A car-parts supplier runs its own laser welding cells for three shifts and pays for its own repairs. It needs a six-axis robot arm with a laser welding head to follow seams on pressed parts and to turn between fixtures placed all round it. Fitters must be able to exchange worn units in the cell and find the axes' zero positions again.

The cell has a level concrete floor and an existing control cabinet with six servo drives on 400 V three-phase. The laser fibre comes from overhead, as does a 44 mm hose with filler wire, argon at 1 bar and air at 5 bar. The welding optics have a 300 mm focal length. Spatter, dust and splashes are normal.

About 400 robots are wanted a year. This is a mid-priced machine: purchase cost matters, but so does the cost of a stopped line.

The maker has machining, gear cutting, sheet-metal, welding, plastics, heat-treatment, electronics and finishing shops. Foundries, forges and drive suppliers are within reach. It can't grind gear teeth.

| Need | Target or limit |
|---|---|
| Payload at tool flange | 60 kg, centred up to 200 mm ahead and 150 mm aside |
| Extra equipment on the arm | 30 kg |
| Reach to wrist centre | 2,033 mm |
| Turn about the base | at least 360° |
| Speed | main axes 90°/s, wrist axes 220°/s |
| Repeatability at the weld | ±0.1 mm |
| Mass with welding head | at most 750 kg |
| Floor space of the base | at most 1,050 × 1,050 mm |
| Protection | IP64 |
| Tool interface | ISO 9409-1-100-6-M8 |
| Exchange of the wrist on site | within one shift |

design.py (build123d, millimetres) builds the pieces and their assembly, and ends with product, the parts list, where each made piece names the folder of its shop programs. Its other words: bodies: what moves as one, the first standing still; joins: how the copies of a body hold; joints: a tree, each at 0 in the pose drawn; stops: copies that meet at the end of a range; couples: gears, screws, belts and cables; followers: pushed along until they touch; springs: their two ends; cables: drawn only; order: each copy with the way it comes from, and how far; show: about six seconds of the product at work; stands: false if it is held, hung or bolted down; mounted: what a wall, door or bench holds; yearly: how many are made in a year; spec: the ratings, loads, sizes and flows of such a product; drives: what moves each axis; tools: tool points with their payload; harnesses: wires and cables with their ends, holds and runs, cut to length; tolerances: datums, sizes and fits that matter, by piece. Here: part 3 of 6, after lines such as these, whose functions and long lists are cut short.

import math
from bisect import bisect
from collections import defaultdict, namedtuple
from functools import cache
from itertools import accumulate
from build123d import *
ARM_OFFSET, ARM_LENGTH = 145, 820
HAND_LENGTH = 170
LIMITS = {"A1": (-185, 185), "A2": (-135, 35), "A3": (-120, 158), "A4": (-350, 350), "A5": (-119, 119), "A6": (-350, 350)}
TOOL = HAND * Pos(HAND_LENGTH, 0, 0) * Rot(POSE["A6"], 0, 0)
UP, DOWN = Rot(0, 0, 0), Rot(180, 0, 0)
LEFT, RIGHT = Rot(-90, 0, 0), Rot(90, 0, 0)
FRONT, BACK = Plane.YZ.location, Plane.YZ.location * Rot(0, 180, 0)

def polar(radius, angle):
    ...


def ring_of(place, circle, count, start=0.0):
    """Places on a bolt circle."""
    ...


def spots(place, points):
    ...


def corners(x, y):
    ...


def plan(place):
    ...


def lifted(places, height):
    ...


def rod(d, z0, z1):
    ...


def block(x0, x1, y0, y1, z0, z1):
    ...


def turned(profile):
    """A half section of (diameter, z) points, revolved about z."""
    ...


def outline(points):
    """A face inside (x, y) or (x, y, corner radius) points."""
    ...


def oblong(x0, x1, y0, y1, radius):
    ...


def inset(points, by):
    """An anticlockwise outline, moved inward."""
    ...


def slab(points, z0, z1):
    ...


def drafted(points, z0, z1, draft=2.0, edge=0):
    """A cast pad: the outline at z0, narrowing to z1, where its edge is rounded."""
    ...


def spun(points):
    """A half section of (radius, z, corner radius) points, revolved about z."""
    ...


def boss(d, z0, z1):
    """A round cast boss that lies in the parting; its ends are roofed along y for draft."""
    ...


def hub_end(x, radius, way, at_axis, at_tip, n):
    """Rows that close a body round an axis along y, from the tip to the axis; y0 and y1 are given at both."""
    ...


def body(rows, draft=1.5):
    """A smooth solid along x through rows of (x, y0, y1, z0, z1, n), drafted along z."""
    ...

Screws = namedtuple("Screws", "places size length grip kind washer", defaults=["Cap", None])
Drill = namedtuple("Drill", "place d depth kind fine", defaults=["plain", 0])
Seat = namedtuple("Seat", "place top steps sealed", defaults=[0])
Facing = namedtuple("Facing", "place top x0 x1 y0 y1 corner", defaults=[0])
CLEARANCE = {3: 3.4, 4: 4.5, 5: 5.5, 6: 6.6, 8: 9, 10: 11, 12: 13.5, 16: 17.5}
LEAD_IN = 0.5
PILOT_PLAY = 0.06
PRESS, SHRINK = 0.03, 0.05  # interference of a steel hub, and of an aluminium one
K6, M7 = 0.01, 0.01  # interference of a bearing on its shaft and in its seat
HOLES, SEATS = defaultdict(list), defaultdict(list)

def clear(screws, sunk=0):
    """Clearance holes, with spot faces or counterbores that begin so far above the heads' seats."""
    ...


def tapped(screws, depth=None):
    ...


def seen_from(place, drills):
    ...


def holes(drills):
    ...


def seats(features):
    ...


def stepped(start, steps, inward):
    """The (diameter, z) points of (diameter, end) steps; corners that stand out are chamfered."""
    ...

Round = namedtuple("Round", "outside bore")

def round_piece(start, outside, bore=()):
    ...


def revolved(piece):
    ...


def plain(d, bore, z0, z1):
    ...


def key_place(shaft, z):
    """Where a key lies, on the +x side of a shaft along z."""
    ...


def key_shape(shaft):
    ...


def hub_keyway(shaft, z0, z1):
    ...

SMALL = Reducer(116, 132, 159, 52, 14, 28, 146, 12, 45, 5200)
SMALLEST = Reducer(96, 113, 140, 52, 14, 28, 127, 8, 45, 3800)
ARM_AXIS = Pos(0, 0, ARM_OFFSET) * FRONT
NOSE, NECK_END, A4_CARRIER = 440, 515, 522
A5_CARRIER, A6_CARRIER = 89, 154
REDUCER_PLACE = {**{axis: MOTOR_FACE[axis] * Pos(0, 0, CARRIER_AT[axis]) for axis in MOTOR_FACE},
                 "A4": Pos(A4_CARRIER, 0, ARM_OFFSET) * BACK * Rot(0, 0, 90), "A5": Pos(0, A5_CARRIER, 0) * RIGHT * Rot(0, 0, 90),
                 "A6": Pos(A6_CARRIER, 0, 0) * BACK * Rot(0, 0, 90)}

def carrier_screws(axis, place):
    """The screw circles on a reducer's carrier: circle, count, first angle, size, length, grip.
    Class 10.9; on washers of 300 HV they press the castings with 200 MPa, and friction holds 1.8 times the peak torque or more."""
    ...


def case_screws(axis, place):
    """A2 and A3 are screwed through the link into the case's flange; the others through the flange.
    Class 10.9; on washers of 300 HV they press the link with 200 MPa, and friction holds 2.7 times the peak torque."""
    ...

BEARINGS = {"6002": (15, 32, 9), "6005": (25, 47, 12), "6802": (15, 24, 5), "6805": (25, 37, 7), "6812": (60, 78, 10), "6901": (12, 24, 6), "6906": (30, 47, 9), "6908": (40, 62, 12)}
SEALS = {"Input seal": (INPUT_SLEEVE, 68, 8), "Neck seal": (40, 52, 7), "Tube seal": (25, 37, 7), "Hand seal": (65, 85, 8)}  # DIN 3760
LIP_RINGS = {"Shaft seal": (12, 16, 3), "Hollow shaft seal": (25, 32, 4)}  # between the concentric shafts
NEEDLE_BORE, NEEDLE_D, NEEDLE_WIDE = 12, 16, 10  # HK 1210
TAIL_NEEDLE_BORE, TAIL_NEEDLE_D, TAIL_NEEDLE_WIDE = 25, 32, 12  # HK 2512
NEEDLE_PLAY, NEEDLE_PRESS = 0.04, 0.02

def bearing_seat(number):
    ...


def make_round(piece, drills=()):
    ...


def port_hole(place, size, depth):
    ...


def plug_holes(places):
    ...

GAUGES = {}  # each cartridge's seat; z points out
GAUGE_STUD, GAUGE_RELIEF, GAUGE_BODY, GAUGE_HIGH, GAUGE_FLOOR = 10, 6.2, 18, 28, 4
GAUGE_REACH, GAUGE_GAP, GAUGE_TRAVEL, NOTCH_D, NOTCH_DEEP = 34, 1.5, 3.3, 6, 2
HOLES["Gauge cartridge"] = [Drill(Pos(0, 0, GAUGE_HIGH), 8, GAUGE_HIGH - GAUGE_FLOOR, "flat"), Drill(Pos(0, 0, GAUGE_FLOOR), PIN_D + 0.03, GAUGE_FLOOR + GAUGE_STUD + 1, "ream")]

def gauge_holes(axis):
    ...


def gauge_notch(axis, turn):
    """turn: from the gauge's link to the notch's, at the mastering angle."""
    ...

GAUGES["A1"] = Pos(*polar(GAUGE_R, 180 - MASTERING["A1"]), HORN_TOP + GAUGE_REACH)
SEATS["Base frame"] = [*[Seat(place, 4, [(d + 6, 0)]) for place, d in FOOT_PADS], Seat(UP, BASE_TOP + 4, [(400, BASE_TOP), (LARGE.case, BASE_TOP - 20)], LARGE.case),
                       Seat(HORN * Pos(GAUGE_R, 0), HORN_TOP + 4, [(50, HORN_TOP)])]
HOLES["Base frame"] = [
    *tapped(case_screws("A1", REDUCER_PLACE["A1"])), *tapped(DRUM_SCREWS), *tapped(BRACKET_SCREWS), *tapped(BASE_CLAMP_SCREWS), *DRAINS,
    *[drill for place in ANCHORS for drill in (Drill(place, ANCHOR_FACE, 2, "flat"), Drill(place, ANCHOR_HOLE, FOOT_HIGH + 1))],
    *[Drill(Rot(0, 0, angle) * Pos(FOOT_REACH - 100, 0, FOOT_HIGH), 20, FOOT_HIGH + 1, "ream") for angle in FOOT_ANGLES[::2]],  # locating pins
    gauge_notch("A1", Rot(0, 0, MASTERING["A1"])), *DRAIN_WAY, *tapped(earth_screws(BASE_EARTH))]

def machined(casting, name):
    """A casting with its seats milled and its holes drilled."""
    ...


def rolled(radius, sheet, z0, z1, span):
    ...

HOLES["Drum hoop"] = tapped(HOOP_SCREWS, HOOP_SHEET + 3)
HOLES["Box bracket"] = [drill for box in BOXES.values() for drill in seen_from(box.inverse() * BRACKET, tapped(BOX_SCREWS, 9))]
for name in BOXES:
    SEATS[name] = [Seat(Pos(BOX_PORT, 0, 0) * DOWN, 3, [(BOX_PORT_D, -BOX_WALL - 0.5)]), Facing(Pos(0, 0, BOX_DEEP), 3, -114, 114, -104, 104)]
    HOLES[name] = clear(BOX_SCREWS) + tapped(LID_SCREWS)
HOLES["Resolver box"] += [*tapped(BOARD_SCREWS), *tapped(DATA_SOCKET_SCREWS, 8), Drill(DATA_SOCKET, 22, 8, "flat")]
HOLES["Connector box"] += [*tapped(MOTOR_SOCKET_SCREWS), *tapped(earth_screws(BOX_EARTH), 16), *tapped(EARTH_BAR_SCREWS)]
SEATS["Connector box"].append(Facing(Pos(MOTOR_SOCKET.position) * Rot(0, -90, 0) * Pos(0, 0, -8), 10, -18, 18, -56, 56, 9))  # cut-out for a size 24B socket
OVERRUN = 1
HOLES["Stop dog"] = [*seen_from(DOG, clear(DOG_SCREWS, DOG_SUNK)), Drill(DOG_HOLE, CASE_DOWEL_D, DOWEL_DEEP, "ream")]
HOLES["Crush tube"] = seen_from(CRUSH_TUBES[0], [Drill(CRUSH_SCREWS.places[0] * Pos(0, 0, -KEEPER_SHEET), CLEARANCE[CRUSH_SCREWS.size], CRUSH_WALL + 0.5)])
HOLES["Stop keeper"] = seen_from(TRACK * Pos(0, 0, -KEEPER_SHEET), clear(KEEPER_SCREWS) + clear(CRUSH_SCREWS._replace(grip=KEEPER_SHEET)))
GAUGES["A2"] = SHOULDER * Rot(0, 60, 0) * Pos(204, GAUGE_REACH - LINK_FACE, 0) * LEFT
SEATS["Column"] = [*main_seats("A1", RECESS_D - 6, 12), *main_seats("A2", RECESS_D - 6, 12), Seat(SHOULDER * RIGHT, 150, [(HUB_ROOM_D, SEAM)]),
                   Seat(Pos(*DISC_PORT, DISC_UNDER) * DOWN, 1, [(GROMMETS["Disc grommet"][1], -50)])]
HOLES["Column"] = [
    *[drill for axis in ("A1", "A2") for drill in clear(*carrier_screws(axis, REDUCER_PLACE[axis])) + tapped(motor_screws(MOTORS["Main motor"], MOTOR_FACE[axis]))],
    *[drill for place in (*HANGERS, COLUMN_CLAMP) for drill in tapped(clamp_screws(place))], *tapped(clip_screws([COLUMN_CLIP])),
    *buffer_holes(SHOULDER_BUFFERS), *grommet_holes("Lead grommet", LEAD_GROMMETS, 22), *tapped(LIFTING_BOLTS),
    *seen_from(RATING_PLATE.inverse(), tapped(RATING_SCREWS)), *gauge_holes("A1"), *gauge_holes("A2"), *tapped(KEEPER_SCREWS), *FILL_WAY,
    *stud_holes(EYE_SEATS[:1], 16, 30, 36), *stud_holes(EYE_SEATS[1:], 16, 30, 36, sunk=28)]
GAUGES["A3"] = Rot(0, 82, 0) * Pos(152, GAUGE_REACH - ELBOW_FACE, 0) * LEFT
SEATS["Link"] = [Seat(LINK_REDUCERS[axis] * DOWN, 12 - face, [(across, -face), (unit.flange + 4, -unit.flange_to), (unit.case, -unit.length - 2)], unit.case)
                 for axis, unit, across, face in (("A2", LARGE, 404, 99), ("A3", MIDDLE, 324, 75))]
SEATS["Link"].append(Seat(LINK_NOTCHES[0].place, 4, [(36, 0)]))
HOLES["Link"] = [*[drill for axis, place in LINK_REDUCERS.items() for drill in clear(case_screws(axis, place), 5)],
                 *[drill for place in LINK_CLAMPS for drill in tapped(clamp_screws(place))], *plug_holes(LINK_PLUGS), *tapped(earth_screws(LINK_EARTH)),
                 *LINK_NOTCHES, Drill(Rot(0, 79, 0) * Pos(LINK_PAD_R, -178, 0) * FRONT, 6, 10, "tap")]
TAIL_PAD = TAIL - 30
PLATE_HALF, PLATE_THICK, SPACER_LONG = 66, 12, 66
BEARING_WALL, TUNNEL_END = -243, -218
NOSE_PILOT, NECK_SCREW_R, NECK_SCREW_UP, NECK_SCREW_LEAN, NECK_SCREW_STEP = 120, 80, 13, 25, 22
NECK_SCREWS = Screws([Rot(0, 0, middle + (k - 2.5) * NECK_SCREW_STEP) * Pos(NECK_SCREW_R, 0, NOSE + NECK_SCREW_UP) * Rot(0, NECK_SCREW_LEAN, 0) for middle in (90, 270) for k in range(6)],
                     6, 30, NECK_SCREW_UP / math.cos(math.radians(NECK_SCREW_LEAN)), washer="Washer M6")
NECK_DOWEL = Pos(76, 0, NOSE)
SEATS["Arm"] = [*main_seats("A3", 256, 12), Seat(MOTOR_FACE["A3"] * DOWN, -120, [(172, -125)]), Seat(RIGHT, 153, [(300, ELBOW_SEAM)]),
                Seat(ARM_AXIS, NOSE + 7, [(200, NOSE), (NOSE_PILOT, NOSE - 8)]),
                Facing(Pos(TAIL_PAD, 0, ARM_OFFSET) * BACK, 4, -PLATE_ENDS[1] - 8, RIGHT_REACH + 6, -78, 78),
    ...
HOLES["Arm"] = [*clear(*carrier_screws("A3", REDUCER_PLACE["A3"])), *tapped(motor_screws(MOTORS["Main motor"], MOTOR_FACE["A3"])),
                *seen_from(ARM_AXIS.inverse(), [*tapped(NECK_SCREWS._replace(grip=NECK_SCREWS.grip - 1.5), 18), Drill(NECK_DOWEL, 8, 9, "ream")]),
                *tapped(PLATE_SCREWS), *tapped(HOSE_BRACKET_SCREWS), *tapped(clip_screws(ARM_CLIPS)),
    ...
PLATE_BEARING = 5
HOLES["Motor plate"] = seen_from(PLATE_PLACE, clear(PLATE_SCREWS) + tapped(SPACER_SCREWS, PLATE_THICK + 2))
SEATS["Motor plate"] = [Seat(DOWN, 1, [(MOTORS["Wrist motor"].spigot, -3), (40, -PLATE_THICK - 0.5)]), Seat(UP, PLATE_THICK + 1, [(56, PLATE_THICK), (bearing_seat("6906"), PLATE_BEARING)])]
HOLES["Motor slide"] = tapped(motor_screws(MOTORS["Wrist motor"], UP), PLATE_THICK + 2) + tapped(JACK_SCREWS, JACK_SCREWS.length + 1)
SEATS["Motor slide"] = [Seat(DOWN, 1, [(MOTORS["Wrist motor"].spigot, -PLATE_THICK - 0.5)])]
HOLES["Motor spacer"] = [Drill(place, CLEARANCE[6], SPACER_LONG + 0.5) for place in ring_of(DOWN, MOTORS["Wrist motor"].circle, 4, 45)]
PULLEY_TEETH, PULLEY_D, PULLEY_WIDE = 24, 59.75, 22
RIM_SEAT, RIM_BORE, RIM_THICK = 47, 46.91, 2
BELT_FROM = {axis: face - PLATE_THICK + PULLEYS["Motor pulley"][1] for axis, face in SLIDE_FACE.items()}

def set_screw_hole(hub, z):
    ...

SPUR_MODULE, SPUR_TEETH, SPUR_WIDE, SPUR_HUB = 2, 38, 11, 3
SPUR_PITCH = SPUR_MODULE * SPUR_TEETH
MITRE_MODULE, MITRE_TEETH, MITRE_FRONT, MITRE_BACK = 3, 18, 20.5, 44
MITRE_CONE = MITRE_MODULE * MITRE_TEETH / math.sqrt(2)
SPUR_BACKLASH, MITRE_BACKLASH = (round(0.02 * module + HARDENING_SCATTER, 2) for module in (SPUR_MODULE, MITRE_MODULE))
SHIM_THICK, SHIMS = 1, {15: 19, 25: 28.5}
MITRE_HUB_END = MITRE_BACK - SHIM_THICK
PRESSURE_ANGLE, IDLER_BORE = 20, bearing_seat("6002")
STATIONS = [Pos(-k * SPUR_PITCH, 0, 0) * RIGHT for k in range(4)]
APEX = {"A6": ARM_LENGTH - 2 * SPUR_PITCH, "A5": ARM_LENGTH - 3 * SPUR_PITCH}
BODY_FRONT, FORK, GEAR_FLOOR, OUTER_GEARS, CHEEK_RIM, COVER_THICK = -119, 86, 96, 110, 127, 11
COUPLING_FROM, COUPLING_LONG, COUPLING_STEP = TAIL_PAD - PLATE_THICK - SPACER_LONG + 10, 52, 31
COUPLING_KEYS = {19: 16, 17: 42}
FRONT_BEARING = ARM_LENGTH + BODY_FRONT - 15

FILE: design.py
# Shafts: the turned shape, its nominal size, where its keys lie, and its spline
Shaft = namedtuple("Shaft", "shape size keys spline", defaults=[None])
# Involute splines in the sizes of DIN 5480, module 1, but hobbed 1.8 deep with flanks of 25 degrees
Spline = namedtuple("Spline", "size start end play inside", defaults=[False])
SPLINE_ANGLE, SPLINE_SHIFT, RUN_OUT, RUN_OUT_UNDER = 25, 0.4, 11, 3.8
SKIRT_LONG, SKIRT_OVER = 14, 0.6  # the counterbore behind an inner spline, which keeps its teeth away from the weld
SOCKET_D, SOCKET_DEEP, SOCKET_PLAY = 46, 8, 0.05  # the A4 sleeve's socket over its tube
# The wrist's three input shafts stand out behind it, one in another; they meet the arm's tubes one after another.
# Their splines are stopped off from the case-hardening, and have a sliding fit's play on the flanks
STUBS = {"A4": Spline(39, 414, 434, 0.12), "A5": Spline(24, 393, 410, 0.1), "A6": Spline(11, 375, 389, 0.08)}
AXLE_SPLINE = Spline(14, -75, -45, 0.05)
# The A6 pinion's shaft is drawn from the reducer toward A5; it runs in two bearings, which lie this far from A5
PINION_BEARINGS = (MITRE_BACK, 82)
PINION_SPLINE = AXLE_SPLINE._replace(start=-134, end=-104)


def stub(spline, d):
    """A shaft's splined end, the hob's run-out, and the ramp that leads seals onto the diameter d."""
    size, start, end, *_ = spline
    tip, neck = size - 0.1, size - RUN_OUT_UNDER
    return [(tip - 2, start), (tip, start + 1), (tip, end), (neck, end), (neck, end + RUN_OUT), (d - 1.2, end + RUN_OUT), (d, end + RUN_OUT + 2)]


def drive_tube(axis, seat, bore, start, shoulder, key):
    """Precision tube, straight to 0.5 mm a metre and ground only on its rear seat; the three run 1.5 mm or more clear of each other."""
    size, end = round(seat), inner_spline(axis).start - SKIRT_LONG
    outside = [(size - 1, start), (seat, start + LEAD_IN), (seat, shoulder), (size + 1, shoulder), (size + 1, end - 1), (size - 1, end)]
    return Shaft(Round(outside, [(bore, start), (bore, end)]), size, [key])


def inner_spline(axis):
    return STUBS[axis]._replace(start=STUBS[axis].start - 1, play=0, inside=True)


def spline_sleeve(axis):
    """Broached through, then butt-welded to its tube on a mandrel; the weld fills the two chamfers and is dressed flush.
    The A4 sleeve, whose spline is nearly as wide as its tube, slips over the tube's end and takes a fillet weld."""
    spline, (*_, (d, _), (_, start)) = inner_spline(axis), SHAFTS[DRIVE_TUBES[axis]].shape.outside
    skirt, bore = spline.size + SKIRT_OVER, spline.size - 2
    if axis == "A4":
        skirt, d, start = d + SOCKET_PLAY, SOCKET_D, start - SOCKET_DEEP
    return Shaft(Round([(d - 2, start), (d, start + 1), (d, spline.end - 1), (d - 2, spline.end)],
                       [(skirt, start), (skirt, spline.start), (bore, spline.start), (bore, spline.end - 1), (spline.size, spline.end)]), d, [], spline)


def cross_shaft(level):
    return Shaft(round_piece(MITRE_FRONT + 1, [(15 + K6, MITRE_BACK + 9), (18, GEAR_FLOOR - 9), (15 + K6, level + 15)]), 15, (34, level + 7))


A5_SHOULDER, A4_SHOULDER = BELT_FROM["A5"] + PULLEY_WIDE + RIM_THICK, A4_CARRIER - SMALL.length
A4_INPUT_END, A5_INPUT_END = A4_CARRIER - 4, APEX["A5"] - MITRE_FRONT - 1
A5_BEARING = APEX["A5"] - MITRE_BACK - BEARINGS["6005"][2]
# The A6 input shaft runs in two needle bearings inside the A5 one, in the wrist's oil, with a lip ring behind them
NEEDLES = (405, A5_INPUT_END - NEEDLE_WIDE)
NEEDLE_SEAT = NEEDLE_D - NEEDLE_PRESS
# The A5 input shaft's tail runs in a needle bearing inside the A4 one, in the A4 reducer's oil, with a lip ring behind it
TAIL_NEEDLE, TAIL_NEEDLE_SEAT = 447, TAIL_NEEDLE_D - NEEDLE_PRESS
TAIL_SEAL = TAIL_NEEDLE - LIP_RINGS["Hollow shaft seal"][2]

SHAFTS = {
    "A4 tube": drive_tube("A4", 40 + K6, 34, BELT_FROM["A4"] - RIM_THICK, BEARING_WALL + 12, BELT_FROM["A4"] + 11),
    "A5 tube": drive_tube("A5", 30 + K6, 22, TAIL_PAD - PLATE_THICK + PLATE_BEARING, A5_SHOULDER, BELT_FROM["A5"] + 11),
    "A6 shaft": drive_tube("A6", 17, 9, COUPLING_FROM + COUPLING_STEP, COUPLING_FROM + COUPLING_LONG, COUPLING_FROM + COUPLING_KEYS[17]),
    "A4 input shaft": Shaft(Round(stub(STUBS["A4"], 40) + stepped(0, [(40, A4_SHOULDER), (35 + PRESS, A4_INPUT_END)], 1)[2:],
                                  stepped(STUBS["A4"].start, [(TAIL_NEEDLE_D + 0.2, TAIL_SEAL), (TAIL_NEEDLE_SEAT, TAIL_NEEDLE + TAIL_NEEDLE_WIDE), (27, A4_INPUT_END)], -1)),
                            35, [A4_CARRIER - 30], STUBS["A4"]),
    "A5 input shaft": Shaft(Round(stub(STUBS["A5"], 25) + stepped(0, [(25, A5_BEARING - 5), (30, A5_BEARING), (25 + K6, A5_INPUT_END)], 1)[2:],
                                  stepped(STUBS["A5"].start, [(NEEDLE_SEAT, NEEDLES[0] + NEEDLE_WIDE), (13, NEEDLES[1]), (NEEDLE_SEAT, A5_INPUT_END)], -1)),
                            25, [APEX["A5"] - 35], STUBS["A5"]),
    "A6 input shaft": Shaft(Round(stub(STUBS["A6"], NEEDLE_BORE) + stepped(0, [(NEEDLE_BORE, A5_INPUT_END + 1.5), (19, APEX["A6"] - MITRE_BACK), (15 + K6, APEX["A6"] - MITRE_FRONT),
                                                                              (14.5, FRONT_BEARING), (12 + K6, FRONT_BEARING + 5.5)], 1)[2:], []), 15, [APEX["A6"] - 34], STUBS["A6"]),
    "A5 cross shaft": cross_shaft(OUTER_GEARS),
    "A6 cross shaft": cross_shaft(GEAR_FLOOR),
    "A5 axle": Shaft(Round(stub(AXLE_SPLINE, 15) + stepped(0, [(15, OUTER_GEARS + 1), (19, OUTER_GEARS + SPUR_HUB), (15 + K6, CHEEK_RIM + 5)], 1)[2:], []), 15, [OUTER_GEARS + 10], AXLE_SPLINE),
    "A6 axle": Shaft(round_piece(MITRE_FRONT + 1, [(25 + K6, MITRE_BACK + 7), (28, GEAR_FLOOR - 7), (25 + K6, OUTER_GEARS)], [(17, OUTER_GEARS)]), 25, (35, GEAR_FLOOR + 6.5)),
    "A6 pinion shaft": Shaft(Round(stub(PINION_SPLINE, 15 + K6) + stepped(0, [(15 + K6, -PINION_BEARINGS[1]), (18, -MITRE_BACK - 9), (15 + K6, -MITRE_FRONT - 1)], 1)[2:], []),
                             15, [-34], PINION_SPLINE),
}
DRIVE_TUBES = {"A4": "A4 tube", "A5": "A5 tube", "A6": "A6 shaft"}
SHAFTS.update({f"{axis} spline sleeve": spline_sleeve(axis) for axis in DRIVE_TUBES})
SHAFT_END_SCREW = Screws([Pos(0, 0, FRONT_BEARING + BEARINGS["6901"][2])], 5, 12, 0.5, washer="Wide washer M5")
HOLES["A6 input shaft"] = tapped(SHAFT_END_SCREW)


def spline_section(size, inside, play=0):
    """The metal of an outer spline, or the room in an inner one."""
    teeth = size - 2
    radii = [size / 2 + rise for rise in ((-1.2, -0.5, 0.1) if inside else (-1.85, -0.9, 0))]
    half = lambda radius: 180 / teeth - math.degrees(gap_angle(radius, 1, teeth, play, SPLINE_ANGLE, SPLINE_SHIFT))
    flanks = [[polar(r, 360 * k / teeth + way * half(r)) for r in radii[::-way]] for k in range(teeth) for way in (-1, 1)]
    return Face(Wire([edge for flank, following in zip(flanks, [*flanks[1:], flanks[0]]) for edge in (Edge.make_three_point_arc(*flank), Edge.make_line(flank[2], following[0]))]))


def make_shaft(name):
    shaft = SHAFTS[name]
    with BuildPart() as part:
        add(revolved(shaft.shape))
        add([key_place(shaft.size, z) * key_shape(shaft.size) for z in shaft.keys] + holes(HOLES[name]), mode=Mode.SUBTRACT)
        if shaft.spline:
            size, start, end, play, inside = shaft.spline
            with BuildSketch(Plane.XY.offset(start)):
                Circle(size / 2 + 1)
                add(spline_section(size, inside, play), mode=Mode.INTERSECT if inside else Mode.SUBTRACT)
            extrude(amount=end - start, mode=Mode.SUBTRACT)
    return part.part


def make_shim(bore):
    return make_round(plain(SHIMS[bore], bore + 0.1, MITRE_HUB_END, MITRE_BACK))


def make_a4_input_shaft():
    return make_shaft("A4 input shaft")


def make_a5_input_shaft():
    return make_shaft("A5 input shaft")


def make_a6_input_shaft():
    return make_shaft("A6 input shaft")


def make_a4_tube():
    return make_shaft("A4 tube")


def make_a5_tube():
    return make_shaft("A5 tube")


def make_a6_shaft():
    return make_shaft("A6 shaft")


def make_a4_spline_sleeve():
    return make_shaft("A4 spline sleeve")


def make_a5_spline_sleeve():
    return make_shaft("A5 spline sleeve")


def make_a6_spline_sleeve():
    return make_shaft("A6 spline sleeve")


def make_a5_cross_shaft():
    return make_shaft("A5 cross shaft")


def make_a6_cross_shaft():
    return make_shaft("A6 cross shaft")


def make_a5_axle():
    return make_shaft("A5 axle")


def make_a6_axle():
    return make_shaft("A6 axle")


def make_a6_pinion_shaft():
    return make_shaft("A6 pinion shaft")


COUPLING_HOLES = [set_screw_hole(40, z) for z in COUPLING_KEYS.values()]


def make_coupling():
    with BuildPart() as coupling:
        add(revolved(round_piece(0, [(40, COUPLING_LONG)], [(19.02, COUPLING_STEP), (17.02, COUPLING_LONG)])))
        add([hub_keyway(19, 0, COUPLING_STEP), hub_keyway(17, COUPLING_STEP, COUPLING_LONG), *holes(COUPLING_HOLES)], mode=Mode.SUBTRACT)
    return coupling.part


IDLER_PIN = round_piece(FORK + 0.5, [(15 + K6, OUTER_GEARS - 2), (18, OUTER_GEARS + SPUR_HUB), (15 + K6, CHEEK_RIM + 4)])
STUB_END, STUB_SEAT = CHEEK_RIM + 4.5, CHEEK_RIM + COVER_THICK - 1
IDLER_STUB = round_piece(OUTER_GEARS + SPUR_HUB - 0.5, [(15 + K6, CHEEK_RIM - 5), (20, CHEEK_RIM), (15 + PRESS, STUB_END)])
# A screw through the gear cover draws the stub's collar against it
STUB_SCREW = Screws([Pos(0, 0, STUB_SEAT)], 5, 12, STUB_SEAT - STUB_END)
HOLES["Idler stub"] = tapped(STUB_SCREW)
SHORT_SPACER = plain(19, 15.1, 0, SPUR_HUB)
LONG_SPACER = round_piece(0, [(19, OUTER_GEARS - GEAR_FLOOR)], [(15.1, OUTER_GEARS - GEAR_FLOOR)])


def make_idler_pin():
    return make_round(IDLER_PIN)


def make_idler_stub():
    return make_round(IDLER_STUB, HOLES["Idler stub"])


def make_short_spacer():
    return make_round(SHORT_SPACER)


def make_long_spacer():
    return make_round(LONG_SPACER)


def gap_angle(radius, module, teeth, backlash, pressure=PRESSURE_ANGLE, shift=0):
    """Half the angle of the gap between two involute teeth, in radians."""
    pressure = math.radians(pressure)
    base = module * teeth / 2 * math.cos(pressure)
    involute = lambda angle: math.tan(angle) - angle
    return (math.pi / 2 - 2 * shift * math.tan(pressure) + backlash / module) / teeth - involute(pressure) + involute(math.acos(min(base / radius, 1)))


def spur_gap():
    pitch = SPUR_PITCH / 2
    radii = [pitch - 1.25 * SPUR_MODULE, pitch - 0.8 * SPUR_MODULE, pitch, pitch + 1.1 * SPUR_MODULE]
    left, right = ([Vector(polar(r, way * math.degrees(gap_angle(r, SPUR_MODULE, SPUR_TEETH, SPUR_BACKLASH)))) for r in radii] for way in (1, -1))
    return Face(Wire([Edge.make_line(left[1], left[0]), Edge.make_line(left[0], right[0]), Edge.make_line(right[0], right[1]), Edge.make_three_point_arc(*right[1:]),
                      Edge.make_line(right[3], left[3]), Edge.make_three_point_arc(*left[:0:-1])]))


def spur_blank(bore):
    """Keyed gears have a hub behind their teeth; the idler has a seat for its bearing."""
    tip = SPUR_PITCH + 2 * SPUR_MODULE
    if bore != IDLER_BORE:
        return round_piece(-SPUR_HUB, [({15: 19, 25: 28.5}[bore], 0), (tip, SPUR_WIDE)], [(bore - PRESS, SPUR_WIDE)])
    return round_piece(0, [(tip, SPUR_WIDE)], [(bore, 9), (bore - 4, SPUR_WIDE)])


def make_spur_gear(bore):
    with BuildPart() as gear:
        add(revolved(spur_blank(bore)))
        with BuildSketch():
            with PolarLocations(0, SPUR_TEETH, 180 / SPUR_TEETH):
                add(spur_gap())
        extrude(amount=SPUR_WIDE, mode=Mode.SUBTRACT)
        if bore != IDLER_BORE:
            add(hub_keyway(bore, -SPUR_HUB, SPUR_WIDE), mode=Mode.SUBTRACT)
    return gear.part


def make_drive_gear():
    return make_spur_gear(15)


def make_axle_gear():
    return make_spur_gear(25)


def make_idler_gear():
    return make_spur_gear(IDLER_BORE)


def mitre_point(height, side=0):
    """A point of the gap on +x, on the back cone, so high above the pitch cone; the apex is the origin."""
    radius, z = (MITRE_CONE + height) / math.sqrt(2), (MITRE_CONE - height) / math.sqrt(2)
    angle = gap_angle(MITRE_CONE + height, MITRE_MODULE, MITRE_TEETH * math.sqrt(2), MITRE_BACKLASH) * math.sqrt(2)
    return Vector(*polar(radius, side * math.degrees(angle)), z)


def mitre_flank(side):
    return [mitre_point(k * MITRE_MODULE, side) for k in (-1.2, 0, 1.1)]


def mitre_blank(bore):
    tip, heel = mitre_point(0.9 * MITRE_MODULE), mitre_point(-1.6 * MITRE_MODULE)
    hub = {15: 32, 25: 38}[bore]
    return Round([(2 * tip.X * MITRE_FRONT / tip.Z, MITRE_FRONT), (2 * tip.X, tip.Z), (2 * tip.X, tip.Z + 0.5), (2 * heel.X, heel.Z + 0.5), (hub, heel.Z + 0.5),
                  (hub, MITRE_HUB_END - LEAD_IN), (hub - 2 * LEAD_IN, MITRE_HUB_END)], stepped(MITRE_FRONT, [(bore - PRESS, MITRE_HUB_END)], -1))


def make_mitre_gear(bore=15):
    def gap(size):
        left, right = ([point * size for point in mitre_flank(side)] for side in (1, -1))
        return Wire([Edge.make_line(left[0], right[0]), Edge.make_three_point_arc(*right), Edge.make_line(right[2], left[2]), Edge.make_three_point_arc(*left[::-1])])

    with BuildPart() as gear:
        add(revolved(mitre_blank(bore)).rotate(Axis.Z, 180 / MITRE_TEETH))
        with PolarLocations(0, MITRE_TEETH):
            add(Solid.make_loft([gap(0.5), gap(1.1)], ruled=True), mode=Mode.SUBTRACT)
        add(hub_keyway(bore, 0, MITRE_BACK), mode=Mode.SUBTRACT)
    return gear.part


def make_hollow_mitre_gear():
    return make_mitre_gear(25)


# ---------------------------------------------------------------- Wrist housings
NECK_SEAT = A4_CARRIER - SMALL.flange_to
# The screws to the arm stand on a cone in a waist, under two bands; behind the reducer, a wall with a seal closes its oil room
NECK_D, BAND_SHEET, WAIST_D, WAIST_END, CONE_ROOT, CONE_FLAT = 181, 1.5, 158, NOSE + 51, 146, 2
CONE_SLOPE = math.tan(math.radians(NECK_SCREW_LEAN))
NECK_CONE = [(d, NOSE + NECK_SCREW_UP + (NECK_SCREW_R - d / 2) * CONE_SLOPE) for d in (NECK_D, CONE_ROOT)]
NECK_CONE += [(d, NECK_CONE[1][1] + CONE_FLAT + (d - CONE_ROOT) / 2 / CONE_SLOPE) for d in (CONE_ROOT, WAIST_D)]
NECK_WALL, BAND_ENDS, BAND_GAP = NOSE + 6, (NOSE + 6, WAIST_END + 10), 0.2
WRIST_NECK = Round([*stepped(NOSE - 6, [(NOSE_PILOT - PILOT_PLAY, NOSE), (NECK_D + 2 * BAND_SHEET, BAND_ENDS[0]), NECK_CONE[0]], 1)[:-2],
                    *NECK_CONE, (WAIST_D, WAIST_END), (NECK_D, WAIST_END), (NECK_D, NECK_END - LEAD_IN), (NECK_D - 2 * LEAD_IN, NECK_END)],
                   stepped(NOSE - 6, [(104, NECK_WALL), (SEALS["Neck seal"][1], NECK_WALL + 7), (44, NECK_WALL + 12), (SMALL.case, NECK_SEAT), (SMALL.flange + 2, NECK_END)], -1))
NECK_PLUGS = [Rot(0, 0, angle) * Pos(WAIST_D / 2 - 3, 0, NECK_WALL + 18) * Rot(0, 90, 0) for angle in (90, 270)]  # to fill and to drain
BAND_HOLES = [(angle, BAND_ENDS[1] - 5, CLEARANCE[3]) for angle in (8, 172)]
BAND_PLACES = [Rot(0, 0, 90), Rot(0, 0, 270)]
BAND_SCREWS = Screws([half * Rot(0, 0, angle) * Pos(NECK_D / 2 + BAND_SHEET, 0, z) * FRONT for half in BAND_PLACES for angle, z, _ in BAND_HOLES], 3, 6, BAND_SHEET, "Button")
GAUGES["A4"] = Pos(NECK_END - ARM_LENGTH + GAUGE_REACH, 0, -86) * FRONT
HOLES["Wrist neck"] = [*clear(NECK_SCREWS._replace(grip=NECK_SCREWS.grip + 1.5)), Drill(NECK_DOWEL * DOWN, 8, 9, "ream"),
                       *seen_from(ARM_AXIS, [*tapped(case_screws("A4", REDUCER_PLACE["A4"])), gauge_notch("A4", Pos(ARM_LENGTH, 0, ARM_OFFSET))]),
                       *[port_hole(place, 10, 16) for place in lifted(NECK_PLUGS, 3)], *tapped(BAND_SCREWS)]


def make_wrist_neck():
    return make_round(WRIST_NECK, HOLES["Wrist neck"])


def make_neck_band():
    with BuildPart() as band:
        add(rolled(NECK_D / 2, BAND_SHEET, *BAND_ENDS, 180 - 2 * BAND_GAP).rotate(Axis.Z, BAND_GAP))
        add([Rot(0, 0, angle) * Pos(NECK_D / 2, 0, z) * FRONT * rod(d, -1, 4) for angle, z, d in BAND_HOLES], mode=Mode.SUBTRACT)
    return band.part


COLLAR, CHEEK_OUT, CHEEK_R = NECK_END + 2 - ARM_LENGTH, 110, 76
BODY_CARRIER = A4_CARRIER - ARM_LENGTH
BODY_WALL = APEX["A5"] - ARM_LENGTH - MITRE_BACK
BODY_ROWS = [(-292, -80, 80, -80, 80, 2.1), (-272, -88, 75, -76, 76, 3.2), (-245, -91, 70, -73, 73, 5), (-190, -91, 70, -73, 73, 6), (-150, -91, 72, -72, 72, 6),
             (-136, -91, 72, -66, 66, 6), (BODY_FRONT + 2, -91, 72, -46, 46, 6)]
CHEEK_ROWS = [(-175, 40, 62, -58, 58, 5), (-158, 36, 80, -72, 72, 6), (-125, 60, 106, -76, 76, 7), (-105, 70, CHEEK_OUT, -76, 76, 7), (-80, 78, CHEEK_OUT, -76, 76, 7),
              *hub_end(0, CHEEK_R, 1, (78, CHEEK_OUT), (78, CHEEK_OUT), 7)[::-1]]
CHEEK_SCREWS = Screws(spots(RIGHT * Pos(0, 0, CHEEK_RIM + COVER_THICK - 2), [(x, z) for x in (-150, -192, -234) for z in (-52, 52)]), 8, 65, CHEEK_RIM + COVER_THICK - 2 - FORK)
CHEEK_DOWELS = spots(RIGHT * Pos(0, 0, FORK), [(-171, 52), (-213, -52)])
CHEEK_PAD, CHEEK_PAD_HALF = oblong(-247, -137, -FORK - 3, -60, 4), 64  # the metal round these threads and dowels
COVER_SCREWS = Screws(spots(RIGHT * Pos(0, 0, CHEEK_RIM + 4), [(-95, 56), (-95, -56), (-30, 60), (-30, -60), (44, 42), (44, -42)]), 5, 12, 4)
FRONT_COVER_PLACE = Pos(BODY_FRONT, 0, 0) * FRONT
FRONT_OUTLINE, FRONT_BORE, FRONT_THICK = oblong(-58, 58, -45, 45, 26), 86, 5
FRONT_BOSSES = [(32, 18), (FRONT_BORE - PILOT_PLAY, 2.5)]
FRONT_SCREWS = Screws(spots(FRONT_COVER_PLACE * Pos(0, 0, FRONT_THICK), corners(44, 32)), 5, 12, FRONT_THICK)
CHEEK_CENTRE = Drill(Pos(0, CHEEK_OUT, 0) * LEFT, 6.6, 2)  # the centre hole on A5, inside the screw circles
BODY_PLUG = Pos(-190, 0, -70) * DOWN  # drains here, and fills with A4 turned over
# The cross shafts' mitre gears go in through a milled window; a rib in front of it widens the gear cheek's sealing land
WINDOW_D, WINDOW_FLOOR, WINDOW_RIB, MILL_STOCK = 60, 30, 8, 2.5
# The spot faces of the A4 carrier's screws just pass the front bore, and run into each other and the bearing's recess to make one flat
[BODY_SCREWS] = carrier_screws("A4", Pos(-ARM_LENGTH, 0, -ARM_OFFSET) * REDUCER_PLACE["A4"])
WASHER_FACE_D, WASHER_FACE_DEEP = 24, 4
WASHER_FACES = ring_of(Pos(BODY_WALL + WASHER_FACE_DEEP, 0, 0) * FRONT, FRONT_BORE - 1 - WASHER_FACE_D, len(BODY_SCREWS.places), 180 / len(BODY_SCREWS.places))
# The flare of the hand's barrel meets a buffer on each of the body's slopes, half a degree past the range of A5
BARREL_FLARE, WRIST_BUFFER_D, WRIST_BUFFER_HIGH = (Vector(104, 0, 74), Vector(128, 0, 83)), 24, 10
FLARE_MIDDLE = Pos(sum(BARREL_FLARE, Vector()) / 2) * Rot(0, -(BARREL_FLARE[1] - BARREL_FLARE[0]).get_angle(Vector(1, 0, 0)), 0)
WRIST_BUFFERS = [side * Rot(0, LIMITS["A5"][0] - OVERRUN / 2, 0) * FLARE_MIDDLE * Pos(0, 0, WRIST_BUFFER_HIGH) * DOWN for side in (UP, DOWN)]
WRIST_BUFFER = round_piece(0, [(WRIST_BUFFER_D + 0.4, WRIST_BUFFER_HIGH - 2), (WRIST_BUFFER_D - 6, WRIST_BUFFER_HIGH)])


def gear_room(place, first, last, d, top, floor):
    """A milled room with round ends, from one axis of the gear cheek to another."""
    return [*[Seat(place * Pos(-k * SPUR_PITCH, 0), top, [(d, floor)]) for k in (first, last)],
            Facing(place * Pos(0, 0, floor), top - floor, -last * SPUR_PITCH - 6, 6 - first * SPUR_PITCH, -d / 2, d / 2, 9)]


def cast_gear_room(first, last, d):
    half = d / 2 - MILL_STOCK
    return oblong(-last * SPUR_PITCH - half, half - first * SPUR_PITCH, -half, half, half - 1)


SEATS["Wrist body"] = [Seat(Pos(BODY_CARRIER, 0, 0) * BACK, 12, [(180, BODY_CARRIER - COLLAR), (SMALL.carrier, 0), (SEALS["Tube seal"][1], -8)]),
                       Facing(FRONT_COVER_PLACE, WINDOW_RIB + 1, -60, 60, -70, 70, 9),
                       Seat(FRONT, BODY_FRONT + 1, [(FRONT_BORE, BODY_FRONT - 18)]), Seat(FRONT, BODY_WALL + 4, [(50, BODY_WALL), (bearing_seat("6005"), BODY_WALL - 12), (34, BODY_WALL - 21)]),
                       Facing(RIGHT * Pos(0, 0, FORK), 7, -286, -106, -86, 86), *gear_room(RIGHT, 2, 3, WINDOW_D, FORK + 1, WINDOW_FLOOR),
                       Seat(REDUCER_PLACE["A5"], 58, [(214, 4), (SMALL.carrier, 0)])]
HOLES["Wrist body"] = [*clear(BODY_SCREWS), *[Drill(place, WASHER_FACE_D, WASHER_FACE_DEEP, "flat") for place in WASHER_FACES],
                       *[Drill(place, WRIST_BUFFER_D, WRIST_BUFFER_HIGH, "flat") for place in lifted(WRIST_BUFFERS, WRIST_BUFFER_HIGH)],
                       *[drill for screws in carrier_screws("A5", REDUCER_PLACE["A5"]) for drill in clear(screws, 10)],
                       *tapped(CHEEK_SCREWS), *tapped(FRONT_SCREWS), *[Drill(place, 6, 9, "ream") for place in CHEEK_DOWELS], *gauge_holes("A4"), *plug_holes([BODY_PLUG]), CHEEK_CENTRE]


@cache
def wrist_body_skin():
    with BuildPart() as side_boss:
        add(boss(76, 56, 79))
        fillet(side_boss.edges().filter_by(GeomType.ELLIPSE).group_by(Axis.Z)[-1], 8)
    with BuildPart() as skin:
        add(body(BODY_ROWS))
        add(body(CHEEK_ROWS, 1))
        add(FRONT * spun([(0, COLLAR - 3), (86, COLLAR - 3), (86, COLLAR + 15, 4), (60, COLLAR + 26), (0, COLLAR + 26)]).rotate(Axis.Z, -90))
        add(Pos(-252, 0, 0) * LEFT * side_boss.part)
        add(drafted(oblong(COLLAR + 1.5, GAUGES["A4"].position.X + 4, -14, 14, 5), -60, -98, 2, 2))
        add(FRONT * drafted(oblong(-FORK - 3, -62, -30, 30, 6), BODY_FRONT - 2, BODY_FRONT + WINDOW_RIB, 3, 2))
        add([drafted(CHEEK_PAD, way * WINDOW_D / 2, way * CHEEK_PAD_HALF, 1.5, 2) for way in (1, -1)])
    return skin.part


@cache
def wrist_body_rooms():
    with BuildPart() as room:
        add(FRONT * spun([(0, BODY_WALL + 3), (54, BODY_WALL + 3, 6), (54, BODY_FRONT - 26, 8), (40, BODY_FRONT - 13), (40, BODY_FRONT + 10), (0, BODY_FRONT + 10)]))
        add(RIGHT * slab(cast_gear_room(2, 3, WINDOW_D), 20, 100))
    return [room.part]


def make_wrist_body():
    return machined(wrist_body_skin().cut(*wrist_body_rooms()), "Wrist body")


HOLES["Front cover"] = seen_from(FRONT_COVER_PLACE, clear(FRONT_SCREWS))
SEATS["Front cover"] = [Seat(UP, FRONT_THICK + 1, [(32, FRONT_THICK), (bearing_seat("6901"), FRONT_BEARING - ARM_LENGTH - BODY_FRONT), (20, -FRONT_BOSSES[0][1] - 0.5)])]
SEALING_CAP = BEARINGS["6901"][1] + 0.3, 7


def make_sealing_cap(d, high):
    return make_round(plain(d, 0, 0, high), [Drill(Pos(0, 0, high), d - 4, high - 1.5, "flat")])


def make_front_cover():
    """Closes the bore through which the inner shafts go in with their mitre gears, and takes the thrust of the A6 input shaft's bearing."""
    with BuildPart() as cover:
        extrude(outline(FRONT_OUTLINE), FRONT_THICK)
        add([rod(d, -high, 0) for d, high in FRONT_BOSSES])
        add(seats(SEATS["Front cover"]) + holes(HOLES["Front cover"]), mode=Mode.SUBTRACT)
    return cover.part


# The gear cheek and its cover are drawn with z along A5
CHEEK_OUTLINE = [(CHEEK_R, CHEEK_R + 2, CHEEK_R - 1), (-282, 67, 52), (-282, -67, 52), (CHEEK_R, -CHEEK_R - 2, CHEEK_R - 1)]
GEAR_POCKET = 86  # milled on wall and floor, 3 mm clear of the gears
CHEEK_FIELD = (-294, 88, -88, 88)
TRUNNION = BEARINGS["6812"][0]
# The hand's seal runs on a hardened sleeve, which is also the shoulder for the hand's bearing
SLEEVE_D, SLEEVE_FROM = SEALS["Hand seal"][0], FORK - 13
SEAL_SLEEVE = Round([(SLEEVE_D - 1.2, SLEEVE_FROM), (SLEEVE_D, SLEEVE_FROM + 1.5), (SLEEVE_D, FORK)], [(TRUNNION - SHRINK, SLEEVE_FROM), (TRUNNION - SHRINK, FORK - LEAD_IN), (TRUNNION + 1, FORK)])
GAUGES["A5"] = RIGHT * Pos(-55, -58, FORK - 4 + GAUGE_REACH)
SEATS["Gear cheek"] = [seat for k, number, through in ((0, "6805", 33), (2, "6002", 27), (3, "6002", 27)) for seat in (
    Seat(Pos(-k * SPUR_PITCH, 0, 0), GEAR_FLOOR + 1, [(48, GEAR_FLOOR), (bearing_seat(number), GEAR_FLOOR - BEARINGS[number][2]), (through, 68)]),
    Seat(Pos(-k * SPUR_PITCH, 0, MITRE_BACK) * DOWN, 3, [(72, 0), (bearing_seat(number), -BEARINGS[number][2]), (through, -25)]))]
SEATS["Gear cheek"][:0] = [Facing(Pos(0, 0, CHEEK_RIM), 3, *CHEEK_FIELD), *gear_room(UP, 0, 3, GEAR_POCKET, CHEEK_RIM + 1, GEAR_FLOOR)]

HOLES["Gear cheek"] = seen_from(RIGHT, [*[Drill(place, 9, CHEEK_RIM - FORK + 0.5) for place in lifted(CHEEK_SCREWS.places, 2 - COVER_THICK)], *tapped(COVER_SCREWS),
                                        *[Drill(place * DOWN, 6, 9, "ream") for place in CHEEK_DOWELS],
                                        Drill(STATIONS[1] * Pos(0, 0, GEAR_FLOOR), 15 - PRESS, 11, "ream"), *gauge_holes("A5")])


@cache
def gear_cheek_casting():
    with BuildPart() as cheek:
        add(drafted(CHEEK_OUTLINE, FORK - 2.5, CHEEK_RIM + 2.5, 1.5))
        add(drafted(cast_gear_room(0, 3, GEAR_POCKET), CHEEK_RIM + 2.5, GEAR_FLOOR + MILL_STOCK, 2, 2), mode=Mode.SUBTRACT)
        for k, d in ((0, TRUNNION + 5), (2, 46), (3, 46)):
            add(Pos(-k * SPUR_PITCH, 0, 0) * turned([(0, MITRE_BACK - 2.5), (d, MITRE_BACK - 2.5), (d + 2.5, FORK - 2.5), (0, FORK - 2.5)]))
    return cheek.part


def make_gear_cheek():
    with BuildPart() as cheek:
        add(gear_cheek_casting())
        with BuildSketch(Plane.XY.offset(FORK)):
            Rectangle(700, 200)
            Circle(TRUNNION / 2, mode=Mode.SUBTRACT)
            with Locations((-2 * SPUR_PITCH, 0), (-3 * SPUR_PITCH, 0)):
                Circle(25, mode=Mode.SUBTRACT)
        extrude(amount=-3, mode=Mode.SUBTRACT)
        add(turned([(TRUNNION - 2, MITRE_BACK - 0.5), (TRUNNION, MITRE_BACK + LEAD_IN), (TRUNNION, FORK), (80, FORK), (80, MITRE_BACK - 0.5)]), mode=Mode.SUBTRACT)
        add(seats(SEATS["Gear cheek"]) + holes(HOLES["Gear cheek"]), mode=Mode.SUBTRACT)
    return cheek.part


def make_seal_sleeve():
    return make_round(SEAL_SLEEVE)


HOLES["Gear cover"] = seen_from(RIGHT, clear(CHEEK_SCREWS._replace(grip=COVER_THICK - 2), 2) + clear(COVER_SCREWS, COVER_THICK - 4))
HOLES["Gear cover"].append(Drill(Pos(*plan(RIGHT.inverse() * GAUGES["A5"]), CHEEK_RIM + COVER_THICK), GAUGE_BODY + 2, COVER_THICK + 0.3, "flat"))
HOLES["Gear cover"] += seen_from(STATIONS[2].inverse() * RIGHT, clear(STUB_SCREW, 1))
SEATS["Gear cover"] = [Seat(Pos(0, 0, CHEEK_RIM) * DOWN, 1, [(bearing_seat("6802"), -5), (20, -6)]),
                       *[Seat(Pos(-k * SPUR_PITCH, 0, CHEEK_RIM) * DOWN, 1, [step]) for k, step in ((1, (15.05, -5)), (2, (15, -5)))]]
SEATS["Gear cover"].insert(0, Facing(Pos(0, 0, CHEEK_RIM) * DOWN, 3, *CHEEK_FIELD))


def gear_cover_casting():
    return drafted(inset(CHEEK_OUTLINE, 1), CHEEK_RIM - 2, CHEEK_RIM + COVER_THICK, 3, 4)


def make_gear_cover():
    return machined(gear_cover_casting(), "Gear cover")


HAND_R, HAND_SIDE, HAND_FRONT = 88, 82, 150
HAND_PLUG = Rot(0, -90, 0) * Pos(HAND_R - 2, 20, 0) * FRONT
FLANGE_D, FLANGE_CIRCLE, FLANGE_RECESS = 125, 100, 63
GAUGES["A6"] = RIGHT * Pos(HAND_FRONT + 7, 0, FLANGE_D / 2 + GAUGE_REACH)
# The pinion's housing shares its bore with the A6 reducer, and takes the mitre gear's thrust and tilt; four holes let the oil through
PINION_FLANGE, PINION_NOSE_D, HAND_CORE = (88, A6_CARRIER - SMALLEST.length - 2), 44, 76
PINION_HOUSING = round_piece(MITRE_BACK, [(PINION_NOSE_D, PINION_FLANGE[0]), (SMALLEST.case - PILOT_PLAY, PINION_FLANGE[1])],
                             [(bearing_seat("6002"), PINION_BEARINGS[0] + 9), (27, PINION_BEARINGS[1]), (bearing_seat("6002"), PINION_BEARINGS[1] + 10), (38, PINION_FLANGE[1])])
PINION_SCREWS = Screws(ring_of(Pos(0, 0, PINION_FLANGE[0] + 6), 96, 4, 45), 5, 16, 6)
HOLES["Pinion housing"] = clear(PINION_SCREWS, 6) + [Drill(place, 12, PINION_FLANGE[1] - PINION_FLANGE[0] + 0.5) for place in ring_of(Pos(0, 0, PINION_FLANGE[1]), 62, 4)]
SEATS["Hand"] = [Seat(LEFT, HAND_SIDE + 6, [(186, HAND_SIDE), (SMALL.flange + 2, A5_CARRIER - SMALL.flange_to), (SMALL.case, A5_CARRIER - SMALL.length - 2)]),
                 Seat(RIGHT, HAND_SIDE + 22, [(186, HAND_SIDE), (SEALS["Hand seal"][1], HAND_SIDE - 8), (bearing_seat("6812"), HAND_SIDE - 19), (71, HAND_SIDE - 29)]),
                 Seat(FRONT, HAND_LENGTH, [(SMALLEST.flange + 2, A6_CARRIER - SMALLEST.flange_to), (SMALLEST.case, PINION_FLANGE[0])])]
HOLES["Hand"] = [*tapped(case_screws("A5", REDUCER_PLACE["A5"])), *tapped(case_screws("A6", REDUCER_PLACE["A6"])), *seen_from(FRONT.inverse(), tapped(PINION_SCREWS)),
                 *plug_holes([HAND_PLUG]), *gauge_holes("A6"), gauge_notch("A5", UP)]


def make_pinion_housing():
    return make_round(PINION_HOUSING, HOLES["Pinion housing"])


@cache
def hand_skin():
    with BuildPart() as skin:
        add(LEFT * Rot(0, 0, 180) * spun([(0, -HAND_SIDE - 3), (HAND_R, -HAND_SIDE - 3, 5), (HAND_R, HAND_SIDE + 3, 5), (0, HAND_SIDE + 3)]))
        add(FRONT * spun([(0, 0), (BARREL_FLARE[0].Z, 0), *[(at.Z, at.X, 30) for at in BARREL_FLARE], (BARREL_FLARE[1].Z, HAND_FRONT, 2), (0, HAND_FRONT)]).rotate(Axis.Z, 180))
        add([drafted(oblong(HAND_FRONT - 16, HAND_LENGTH - 2, GAUGES["A6"].position.Y - 2, -68, 5), 0, way * 12, 3, 2) for way in (1, -1)])
    return skin.part


@cache
def hand_rooms():
    with BuildPart() as room:
        add(LEFT * spun([(0, 28 - HAND_SIDE), (63, 28 - HAND_SIDE, 8), (63, 45), (0, 45)]))
        add(FRONT * rod(HAND_CORE, 0, 110))
    return [room.part]


def make_hand():
    return machined(hand_skin().cut(*hand_rooms()), "Hand")


# Tool flange to ISO 9409-1-100-6-M8; its face is z = 0, and its web closes the reducer's bore
FLANGE_PLACE = Pos(HAND_LENGTH, 0, 0) * FRONT
TOOL_FLANGE = round_piece(HAND_FRONT + 1 - HAND_LENGTH, [(FLANGE_D, 0)])
FLANGE_RECESSES = [Drill(Pos(0, 0, HAND_FRONT + 1 - HAND_LENGTH) * DOWN, SMALLEST.carrier, A6_CARRIER - HAND_FRONT - 1), Drill(UP, FLANGE_RECESS, 7)]
FLANGE_DOWEL = Pos(0, FLANGE_CIRCLE / 2)
HOLES["Tool flange"] = [*seen_from(FLANGE_PLACE, clear(*carrier_screws("A6", REDUCER_PLACE["A6"]), 7)),
                        *[Drill(place, 8, 12, "tap") for place in ring_of(UP, FLANGE_CIRCLE, 6)], Drill(FLANGE_DOWEL, 8, 9, "ream"), gauge_notch("A6", FLANGE_PLACE.inverse())]


def make_tool_flange():
    with BuildPart() as flange:
        add(revolved(TOOL_FLANGE))
        add(seats([Seat(place, 1, [(FLANGE_D, 0), (d, -depth)]) for place, d, depth, *_ in FLANGE_RECESSES]), mode=Mode.SUBTRACT)
        add(holes(HOLES["Tool flange"]), mode=Mode.SUBTRACT)
    return flange.part


# ---------------------------------------------------------------- Welding head: z stands on the flange, y points up
HEAD = TOOL * FRONT
TOOL_PLATE, TOOL_PLATE_THICK, TOOL_SPIGOT = oblong(-130, 64, -210, 120, 5), 15, 3
TOOL_SCREWS = Screws(ring_of(Pos(0, 0, 6), FLANGE_CIRCLE, 6), 8, 16, 6)
BEAM_OUT, NOZZLE_TIP = 96, -338
BEAM = Pos(0, 0, BEAM_OUT) * LEFT  # z runs up the beam
HOLDER_HIGH, HOLDER_HOLES = 30, corners(50, 14)
OPTICS_SCREWS = Screws(spots(Pos(0, 0, TOOL_PLATE_THICK + HOLDER_HIGH + 8), HOLDER_HOLES), 6, 50, HOLDER_HIGH + 8)
FEEDER_PLACE = Pos(-95, 85, TOOL_PLATE_THICK)
FEEDER_SCREWS = Screws(spots(FEEDER_PLACE * Pos(0, -62, 8), corners(22, 12)), 6, 20, 8)
VALVE_PLACE = Pos(48, -68, TOOL_PLATE_THICK)
VALVE_SCREWS = Screws(spots(VALVE_PLACE * Pos(0, 0, 5), [(-21, -45), (-21, 5)]), 5, 12, 5)
# The cross-jet hangs under the optics and blows spatter off the cover glass; drawn with z up the beam
JET_TOP, JET_BOTTOM, JET_HALF = -112, -222, 38
JET_SCREWS = Screws(spots(Pos(0, 0, JET_TOP + 5), corners(31.5, 31.5)), 5, 12, 5)
NOZZLE_FLANGE = 8
NOZZLE_SCREWS = Screws(ring_of(Pos(0, 0, JET_BOTTOM - 30 - NOZZLE_FLANGE) * DOWN, 61, 4, 45), 5, 50, 30 + NOZZLE_FLANGE)
SHIELD_SHEET, SHIELD_BEND, SHIELD_LONG = 2, 3, 112
SHIELD_PLACE = Pos(0, -JET_HALF - SHIELD_SHEET - SHIELD_BEND - SHIELD_LONG, -160) * Rot(0, 0, 90)
SHIELD_SCREWS = Screws([Pos(x, -JET_HALF - SHIELD_SHEET, -140) * RIGHT for x in (-29, 29)], 5, 12, SHIELD_SHEET)

HOLES["Tool plate"] = [*clear(TOOL_SCREWS, TOOL_PLATE_THICK - 6), *tapped(OPTICS_SCREWS, 17), *tapped(FEEDER_SCREWS, 17), *tapped(VALVE_SCREWS, 17), Drill(FLANGE_DOWEL * DOWN, 8, 9, "ream")]


def make_tool_plate():
    with BuildPart() as plate:
        extrude(outline(TOOL_PLATE), TOOL_PLATE_THICK)
        add(rod(FLANGE_RECESS - PILOT_PLAY, -TOOL_SPIGOT, 0))
        add(holes(HOLES["Tool plate"]), mode=Mode.SUBTRACT)
    return plate.part


HOLDER_PLACE = Pos(0, 0, TOOL_PLATE_THICK)
HOLDER_OUTLINE, HOLDER_WINDOW = oblong(-58, 58, -23, 23, 5), oblong(-36, 36, -13, 13, 8)
HOLES["Optics holder"] = [Drill(Pos(x, y, HOLDER_HIGH), CLEARANCE[6], HOLDER_HIGH + 0.5) for x, y in HOLDER_HOLES]


def make_optics_holder():
    with BuildPart() as holder:
        with BuildSketch():
            add(outline(HOLDER_OUTLINE))
            add(outline(HOLDER_WINDOW), mode=Mode.SUBTRACT)
        extrude(amount=HOLDER_HIGH)
        add(holes(HOLES["Optics holder"]), mode=Mode.SUBTRACT)
    return holder.part


FIBRE_TOP = 345
STRUT_SHEET, STRUT_BEND, STRUT_FOOT, STRUT_ANGLE, STRUT_LONG = 3, 4, 22, 74, 212
STRUT_PLACE = SHIELD_PLACE * Pos(8, 0, SHIELD_SHEET)
STRUT_TOP = STRUT_PLACE * Pos(STRUT_FOOT, 0, STRUT_SHEET + STRUT_BEND) * Rot(0, -STRUT_ANGLE, 0) * Pos(STRUT_LONG - 10, 0, -STRUT_BEND)
STRUT_SCREWS = Screws([STRUT_PLACE * Pos(9, 0, STRUT_SHEET), STRUT_TOP], 4, 10, STRUT_SHEET)


def make_optics():
    """Fibre socket, collimator, focusing lens, cover glass and seam camera; z runs up the beam."""
    steps = [(76, -88), (80, -80), (74, -58), (80, -49), (78, 28), (46, 40), (40, 152), (34, 165), (38, 190), (32, 285), (28, 300), (20, FIBRE_TOP)]
    with BuildPart() as optics:
        add(revolved(round_piece(JET_TOP, steps)))
        add(slab(oblong(-JET_HALF - 1, JET_HALF + 1, -JET_HALF - 1, JET_HALF + 1, 5), JET_TOP, JET_TOP + 5))
        add([Pos(-42, 6) * rod(28, 30, 192), block(-58, -22, -10, 22, 192, 258), block(-56, 0, -10, 22, 22, 42)])
        with Locations(BEAM.inverse() * HOLDER_PLACE):
            add([slab(HOLDER_OUTLINE, HOLDER_HIGH, HOLDER_HIGH + 8), block(-24, 24, -23, 23, HOLDER_HIGH, HOLDER_HIGH + 24)])
        add(STRUT_TOP * block(-9, 9, -8, 8, -48, -STRUT_SHEET))
        add(holes(clear(JET_SCREWS) + seen_from(BEAM, clear(OPTICS_SCREWS))) + [STRUT_TOP * rod(4, -13, 0), rod(48, JET_TOP, JET_TOP + 6)], mode=Mode.SUBTRACT)
    return optics.part


JET_BORE = 44
# A row of jets blows across the beam and out of the window's front, and draws its air in at the back; under the window a cone keeps the argon apart
JET_WINDOW = oblong(-26, 26, -200, -166, 10)
KNIFE = Pos(0, JET_HALF, -171) * LEFT
KNIFE_HALF, KNIFE_THICK = 35, 18
KNIFE_OUTLINE = oblong(-KNIFE_HALF, KNIFE_HALF, -25, 10, 2)
KNIFE_SCREWS = Screws(spots(Pos(0, -16, KNIFE_THICK), [(-28, 0), (28, 0)]), 5, 25, KNIFE_THICK)
AIR_PORT, GAS_PORT = Pos(-KNIFE_HALF, 0, KNIFE_THICK / 2) * Rot(0, -90, 0) * Rot(0, 0, -90), Pos(0, 52, 15) * LEFT
FITTING_HIGH, FITTING_REACH = 12, 22
FITTING_MOUTH = Pos(FITTING_REACH, 0, FITTING_HIGH) * FRONT
HOLES["Cross-jet"] = [*tapped(JET_SCREWS), *tapped(NOZZLE_SCREWS), *tapped(SHIELD_SCREWS), *seen_from(KNIFE.inverse(), tapped(KNIFE_SCREWS))]
HOLES["Air knife"] = [*[Drill(Pos(x, 0) * DOWN, 1, 7) for x in range(-22, 23, 4)], *clear(KNIFE_SCREWS), port_hole(AIR_PORT, 10, 10), Drill(AIR_PORT, 6, 59)]


def make_air_knife():
    with BuildPart() as knife:
        extrude(outline(KNIFE_OUTLINE), KNIFE_THICK)
        add(holes(HOLES["Air knife"]), mode=Mode.SUBTRACT)
    return knife.part


def make_cross_jet():
    with BuildPart() as jet:
        with BuildSketch(Plane.XY.offset(JET_BOTTOM)):
            Rectangle(2 * JET_HALF, 2 * JET_HALF)
            Circle(JET_BORE / 2, mode=Mode.SUBTRACT)
        extrude(amount=JET_TOP - JET_BOTTOM)
        add([RIGHT * slab(JET_WINDOW, -JET_HALF, JET_HALF), *holes(HOLES["Cross-jet"])], mode=Mode.SUBTRACT)
    return jet.part


GAS_BLOCK, GAS_BLOCK_HIGH, GAS_BORE = oblong(-JET_HALF, JET_HALF + 6, -36, 52, 3), 30, 36
NOZZLE_TOP = JET_BOTTOM - GAS_BLOCK_HIGH
CONE_TIP, CONE_RIM, CONE_RIM_THICK = -302, 50, 2
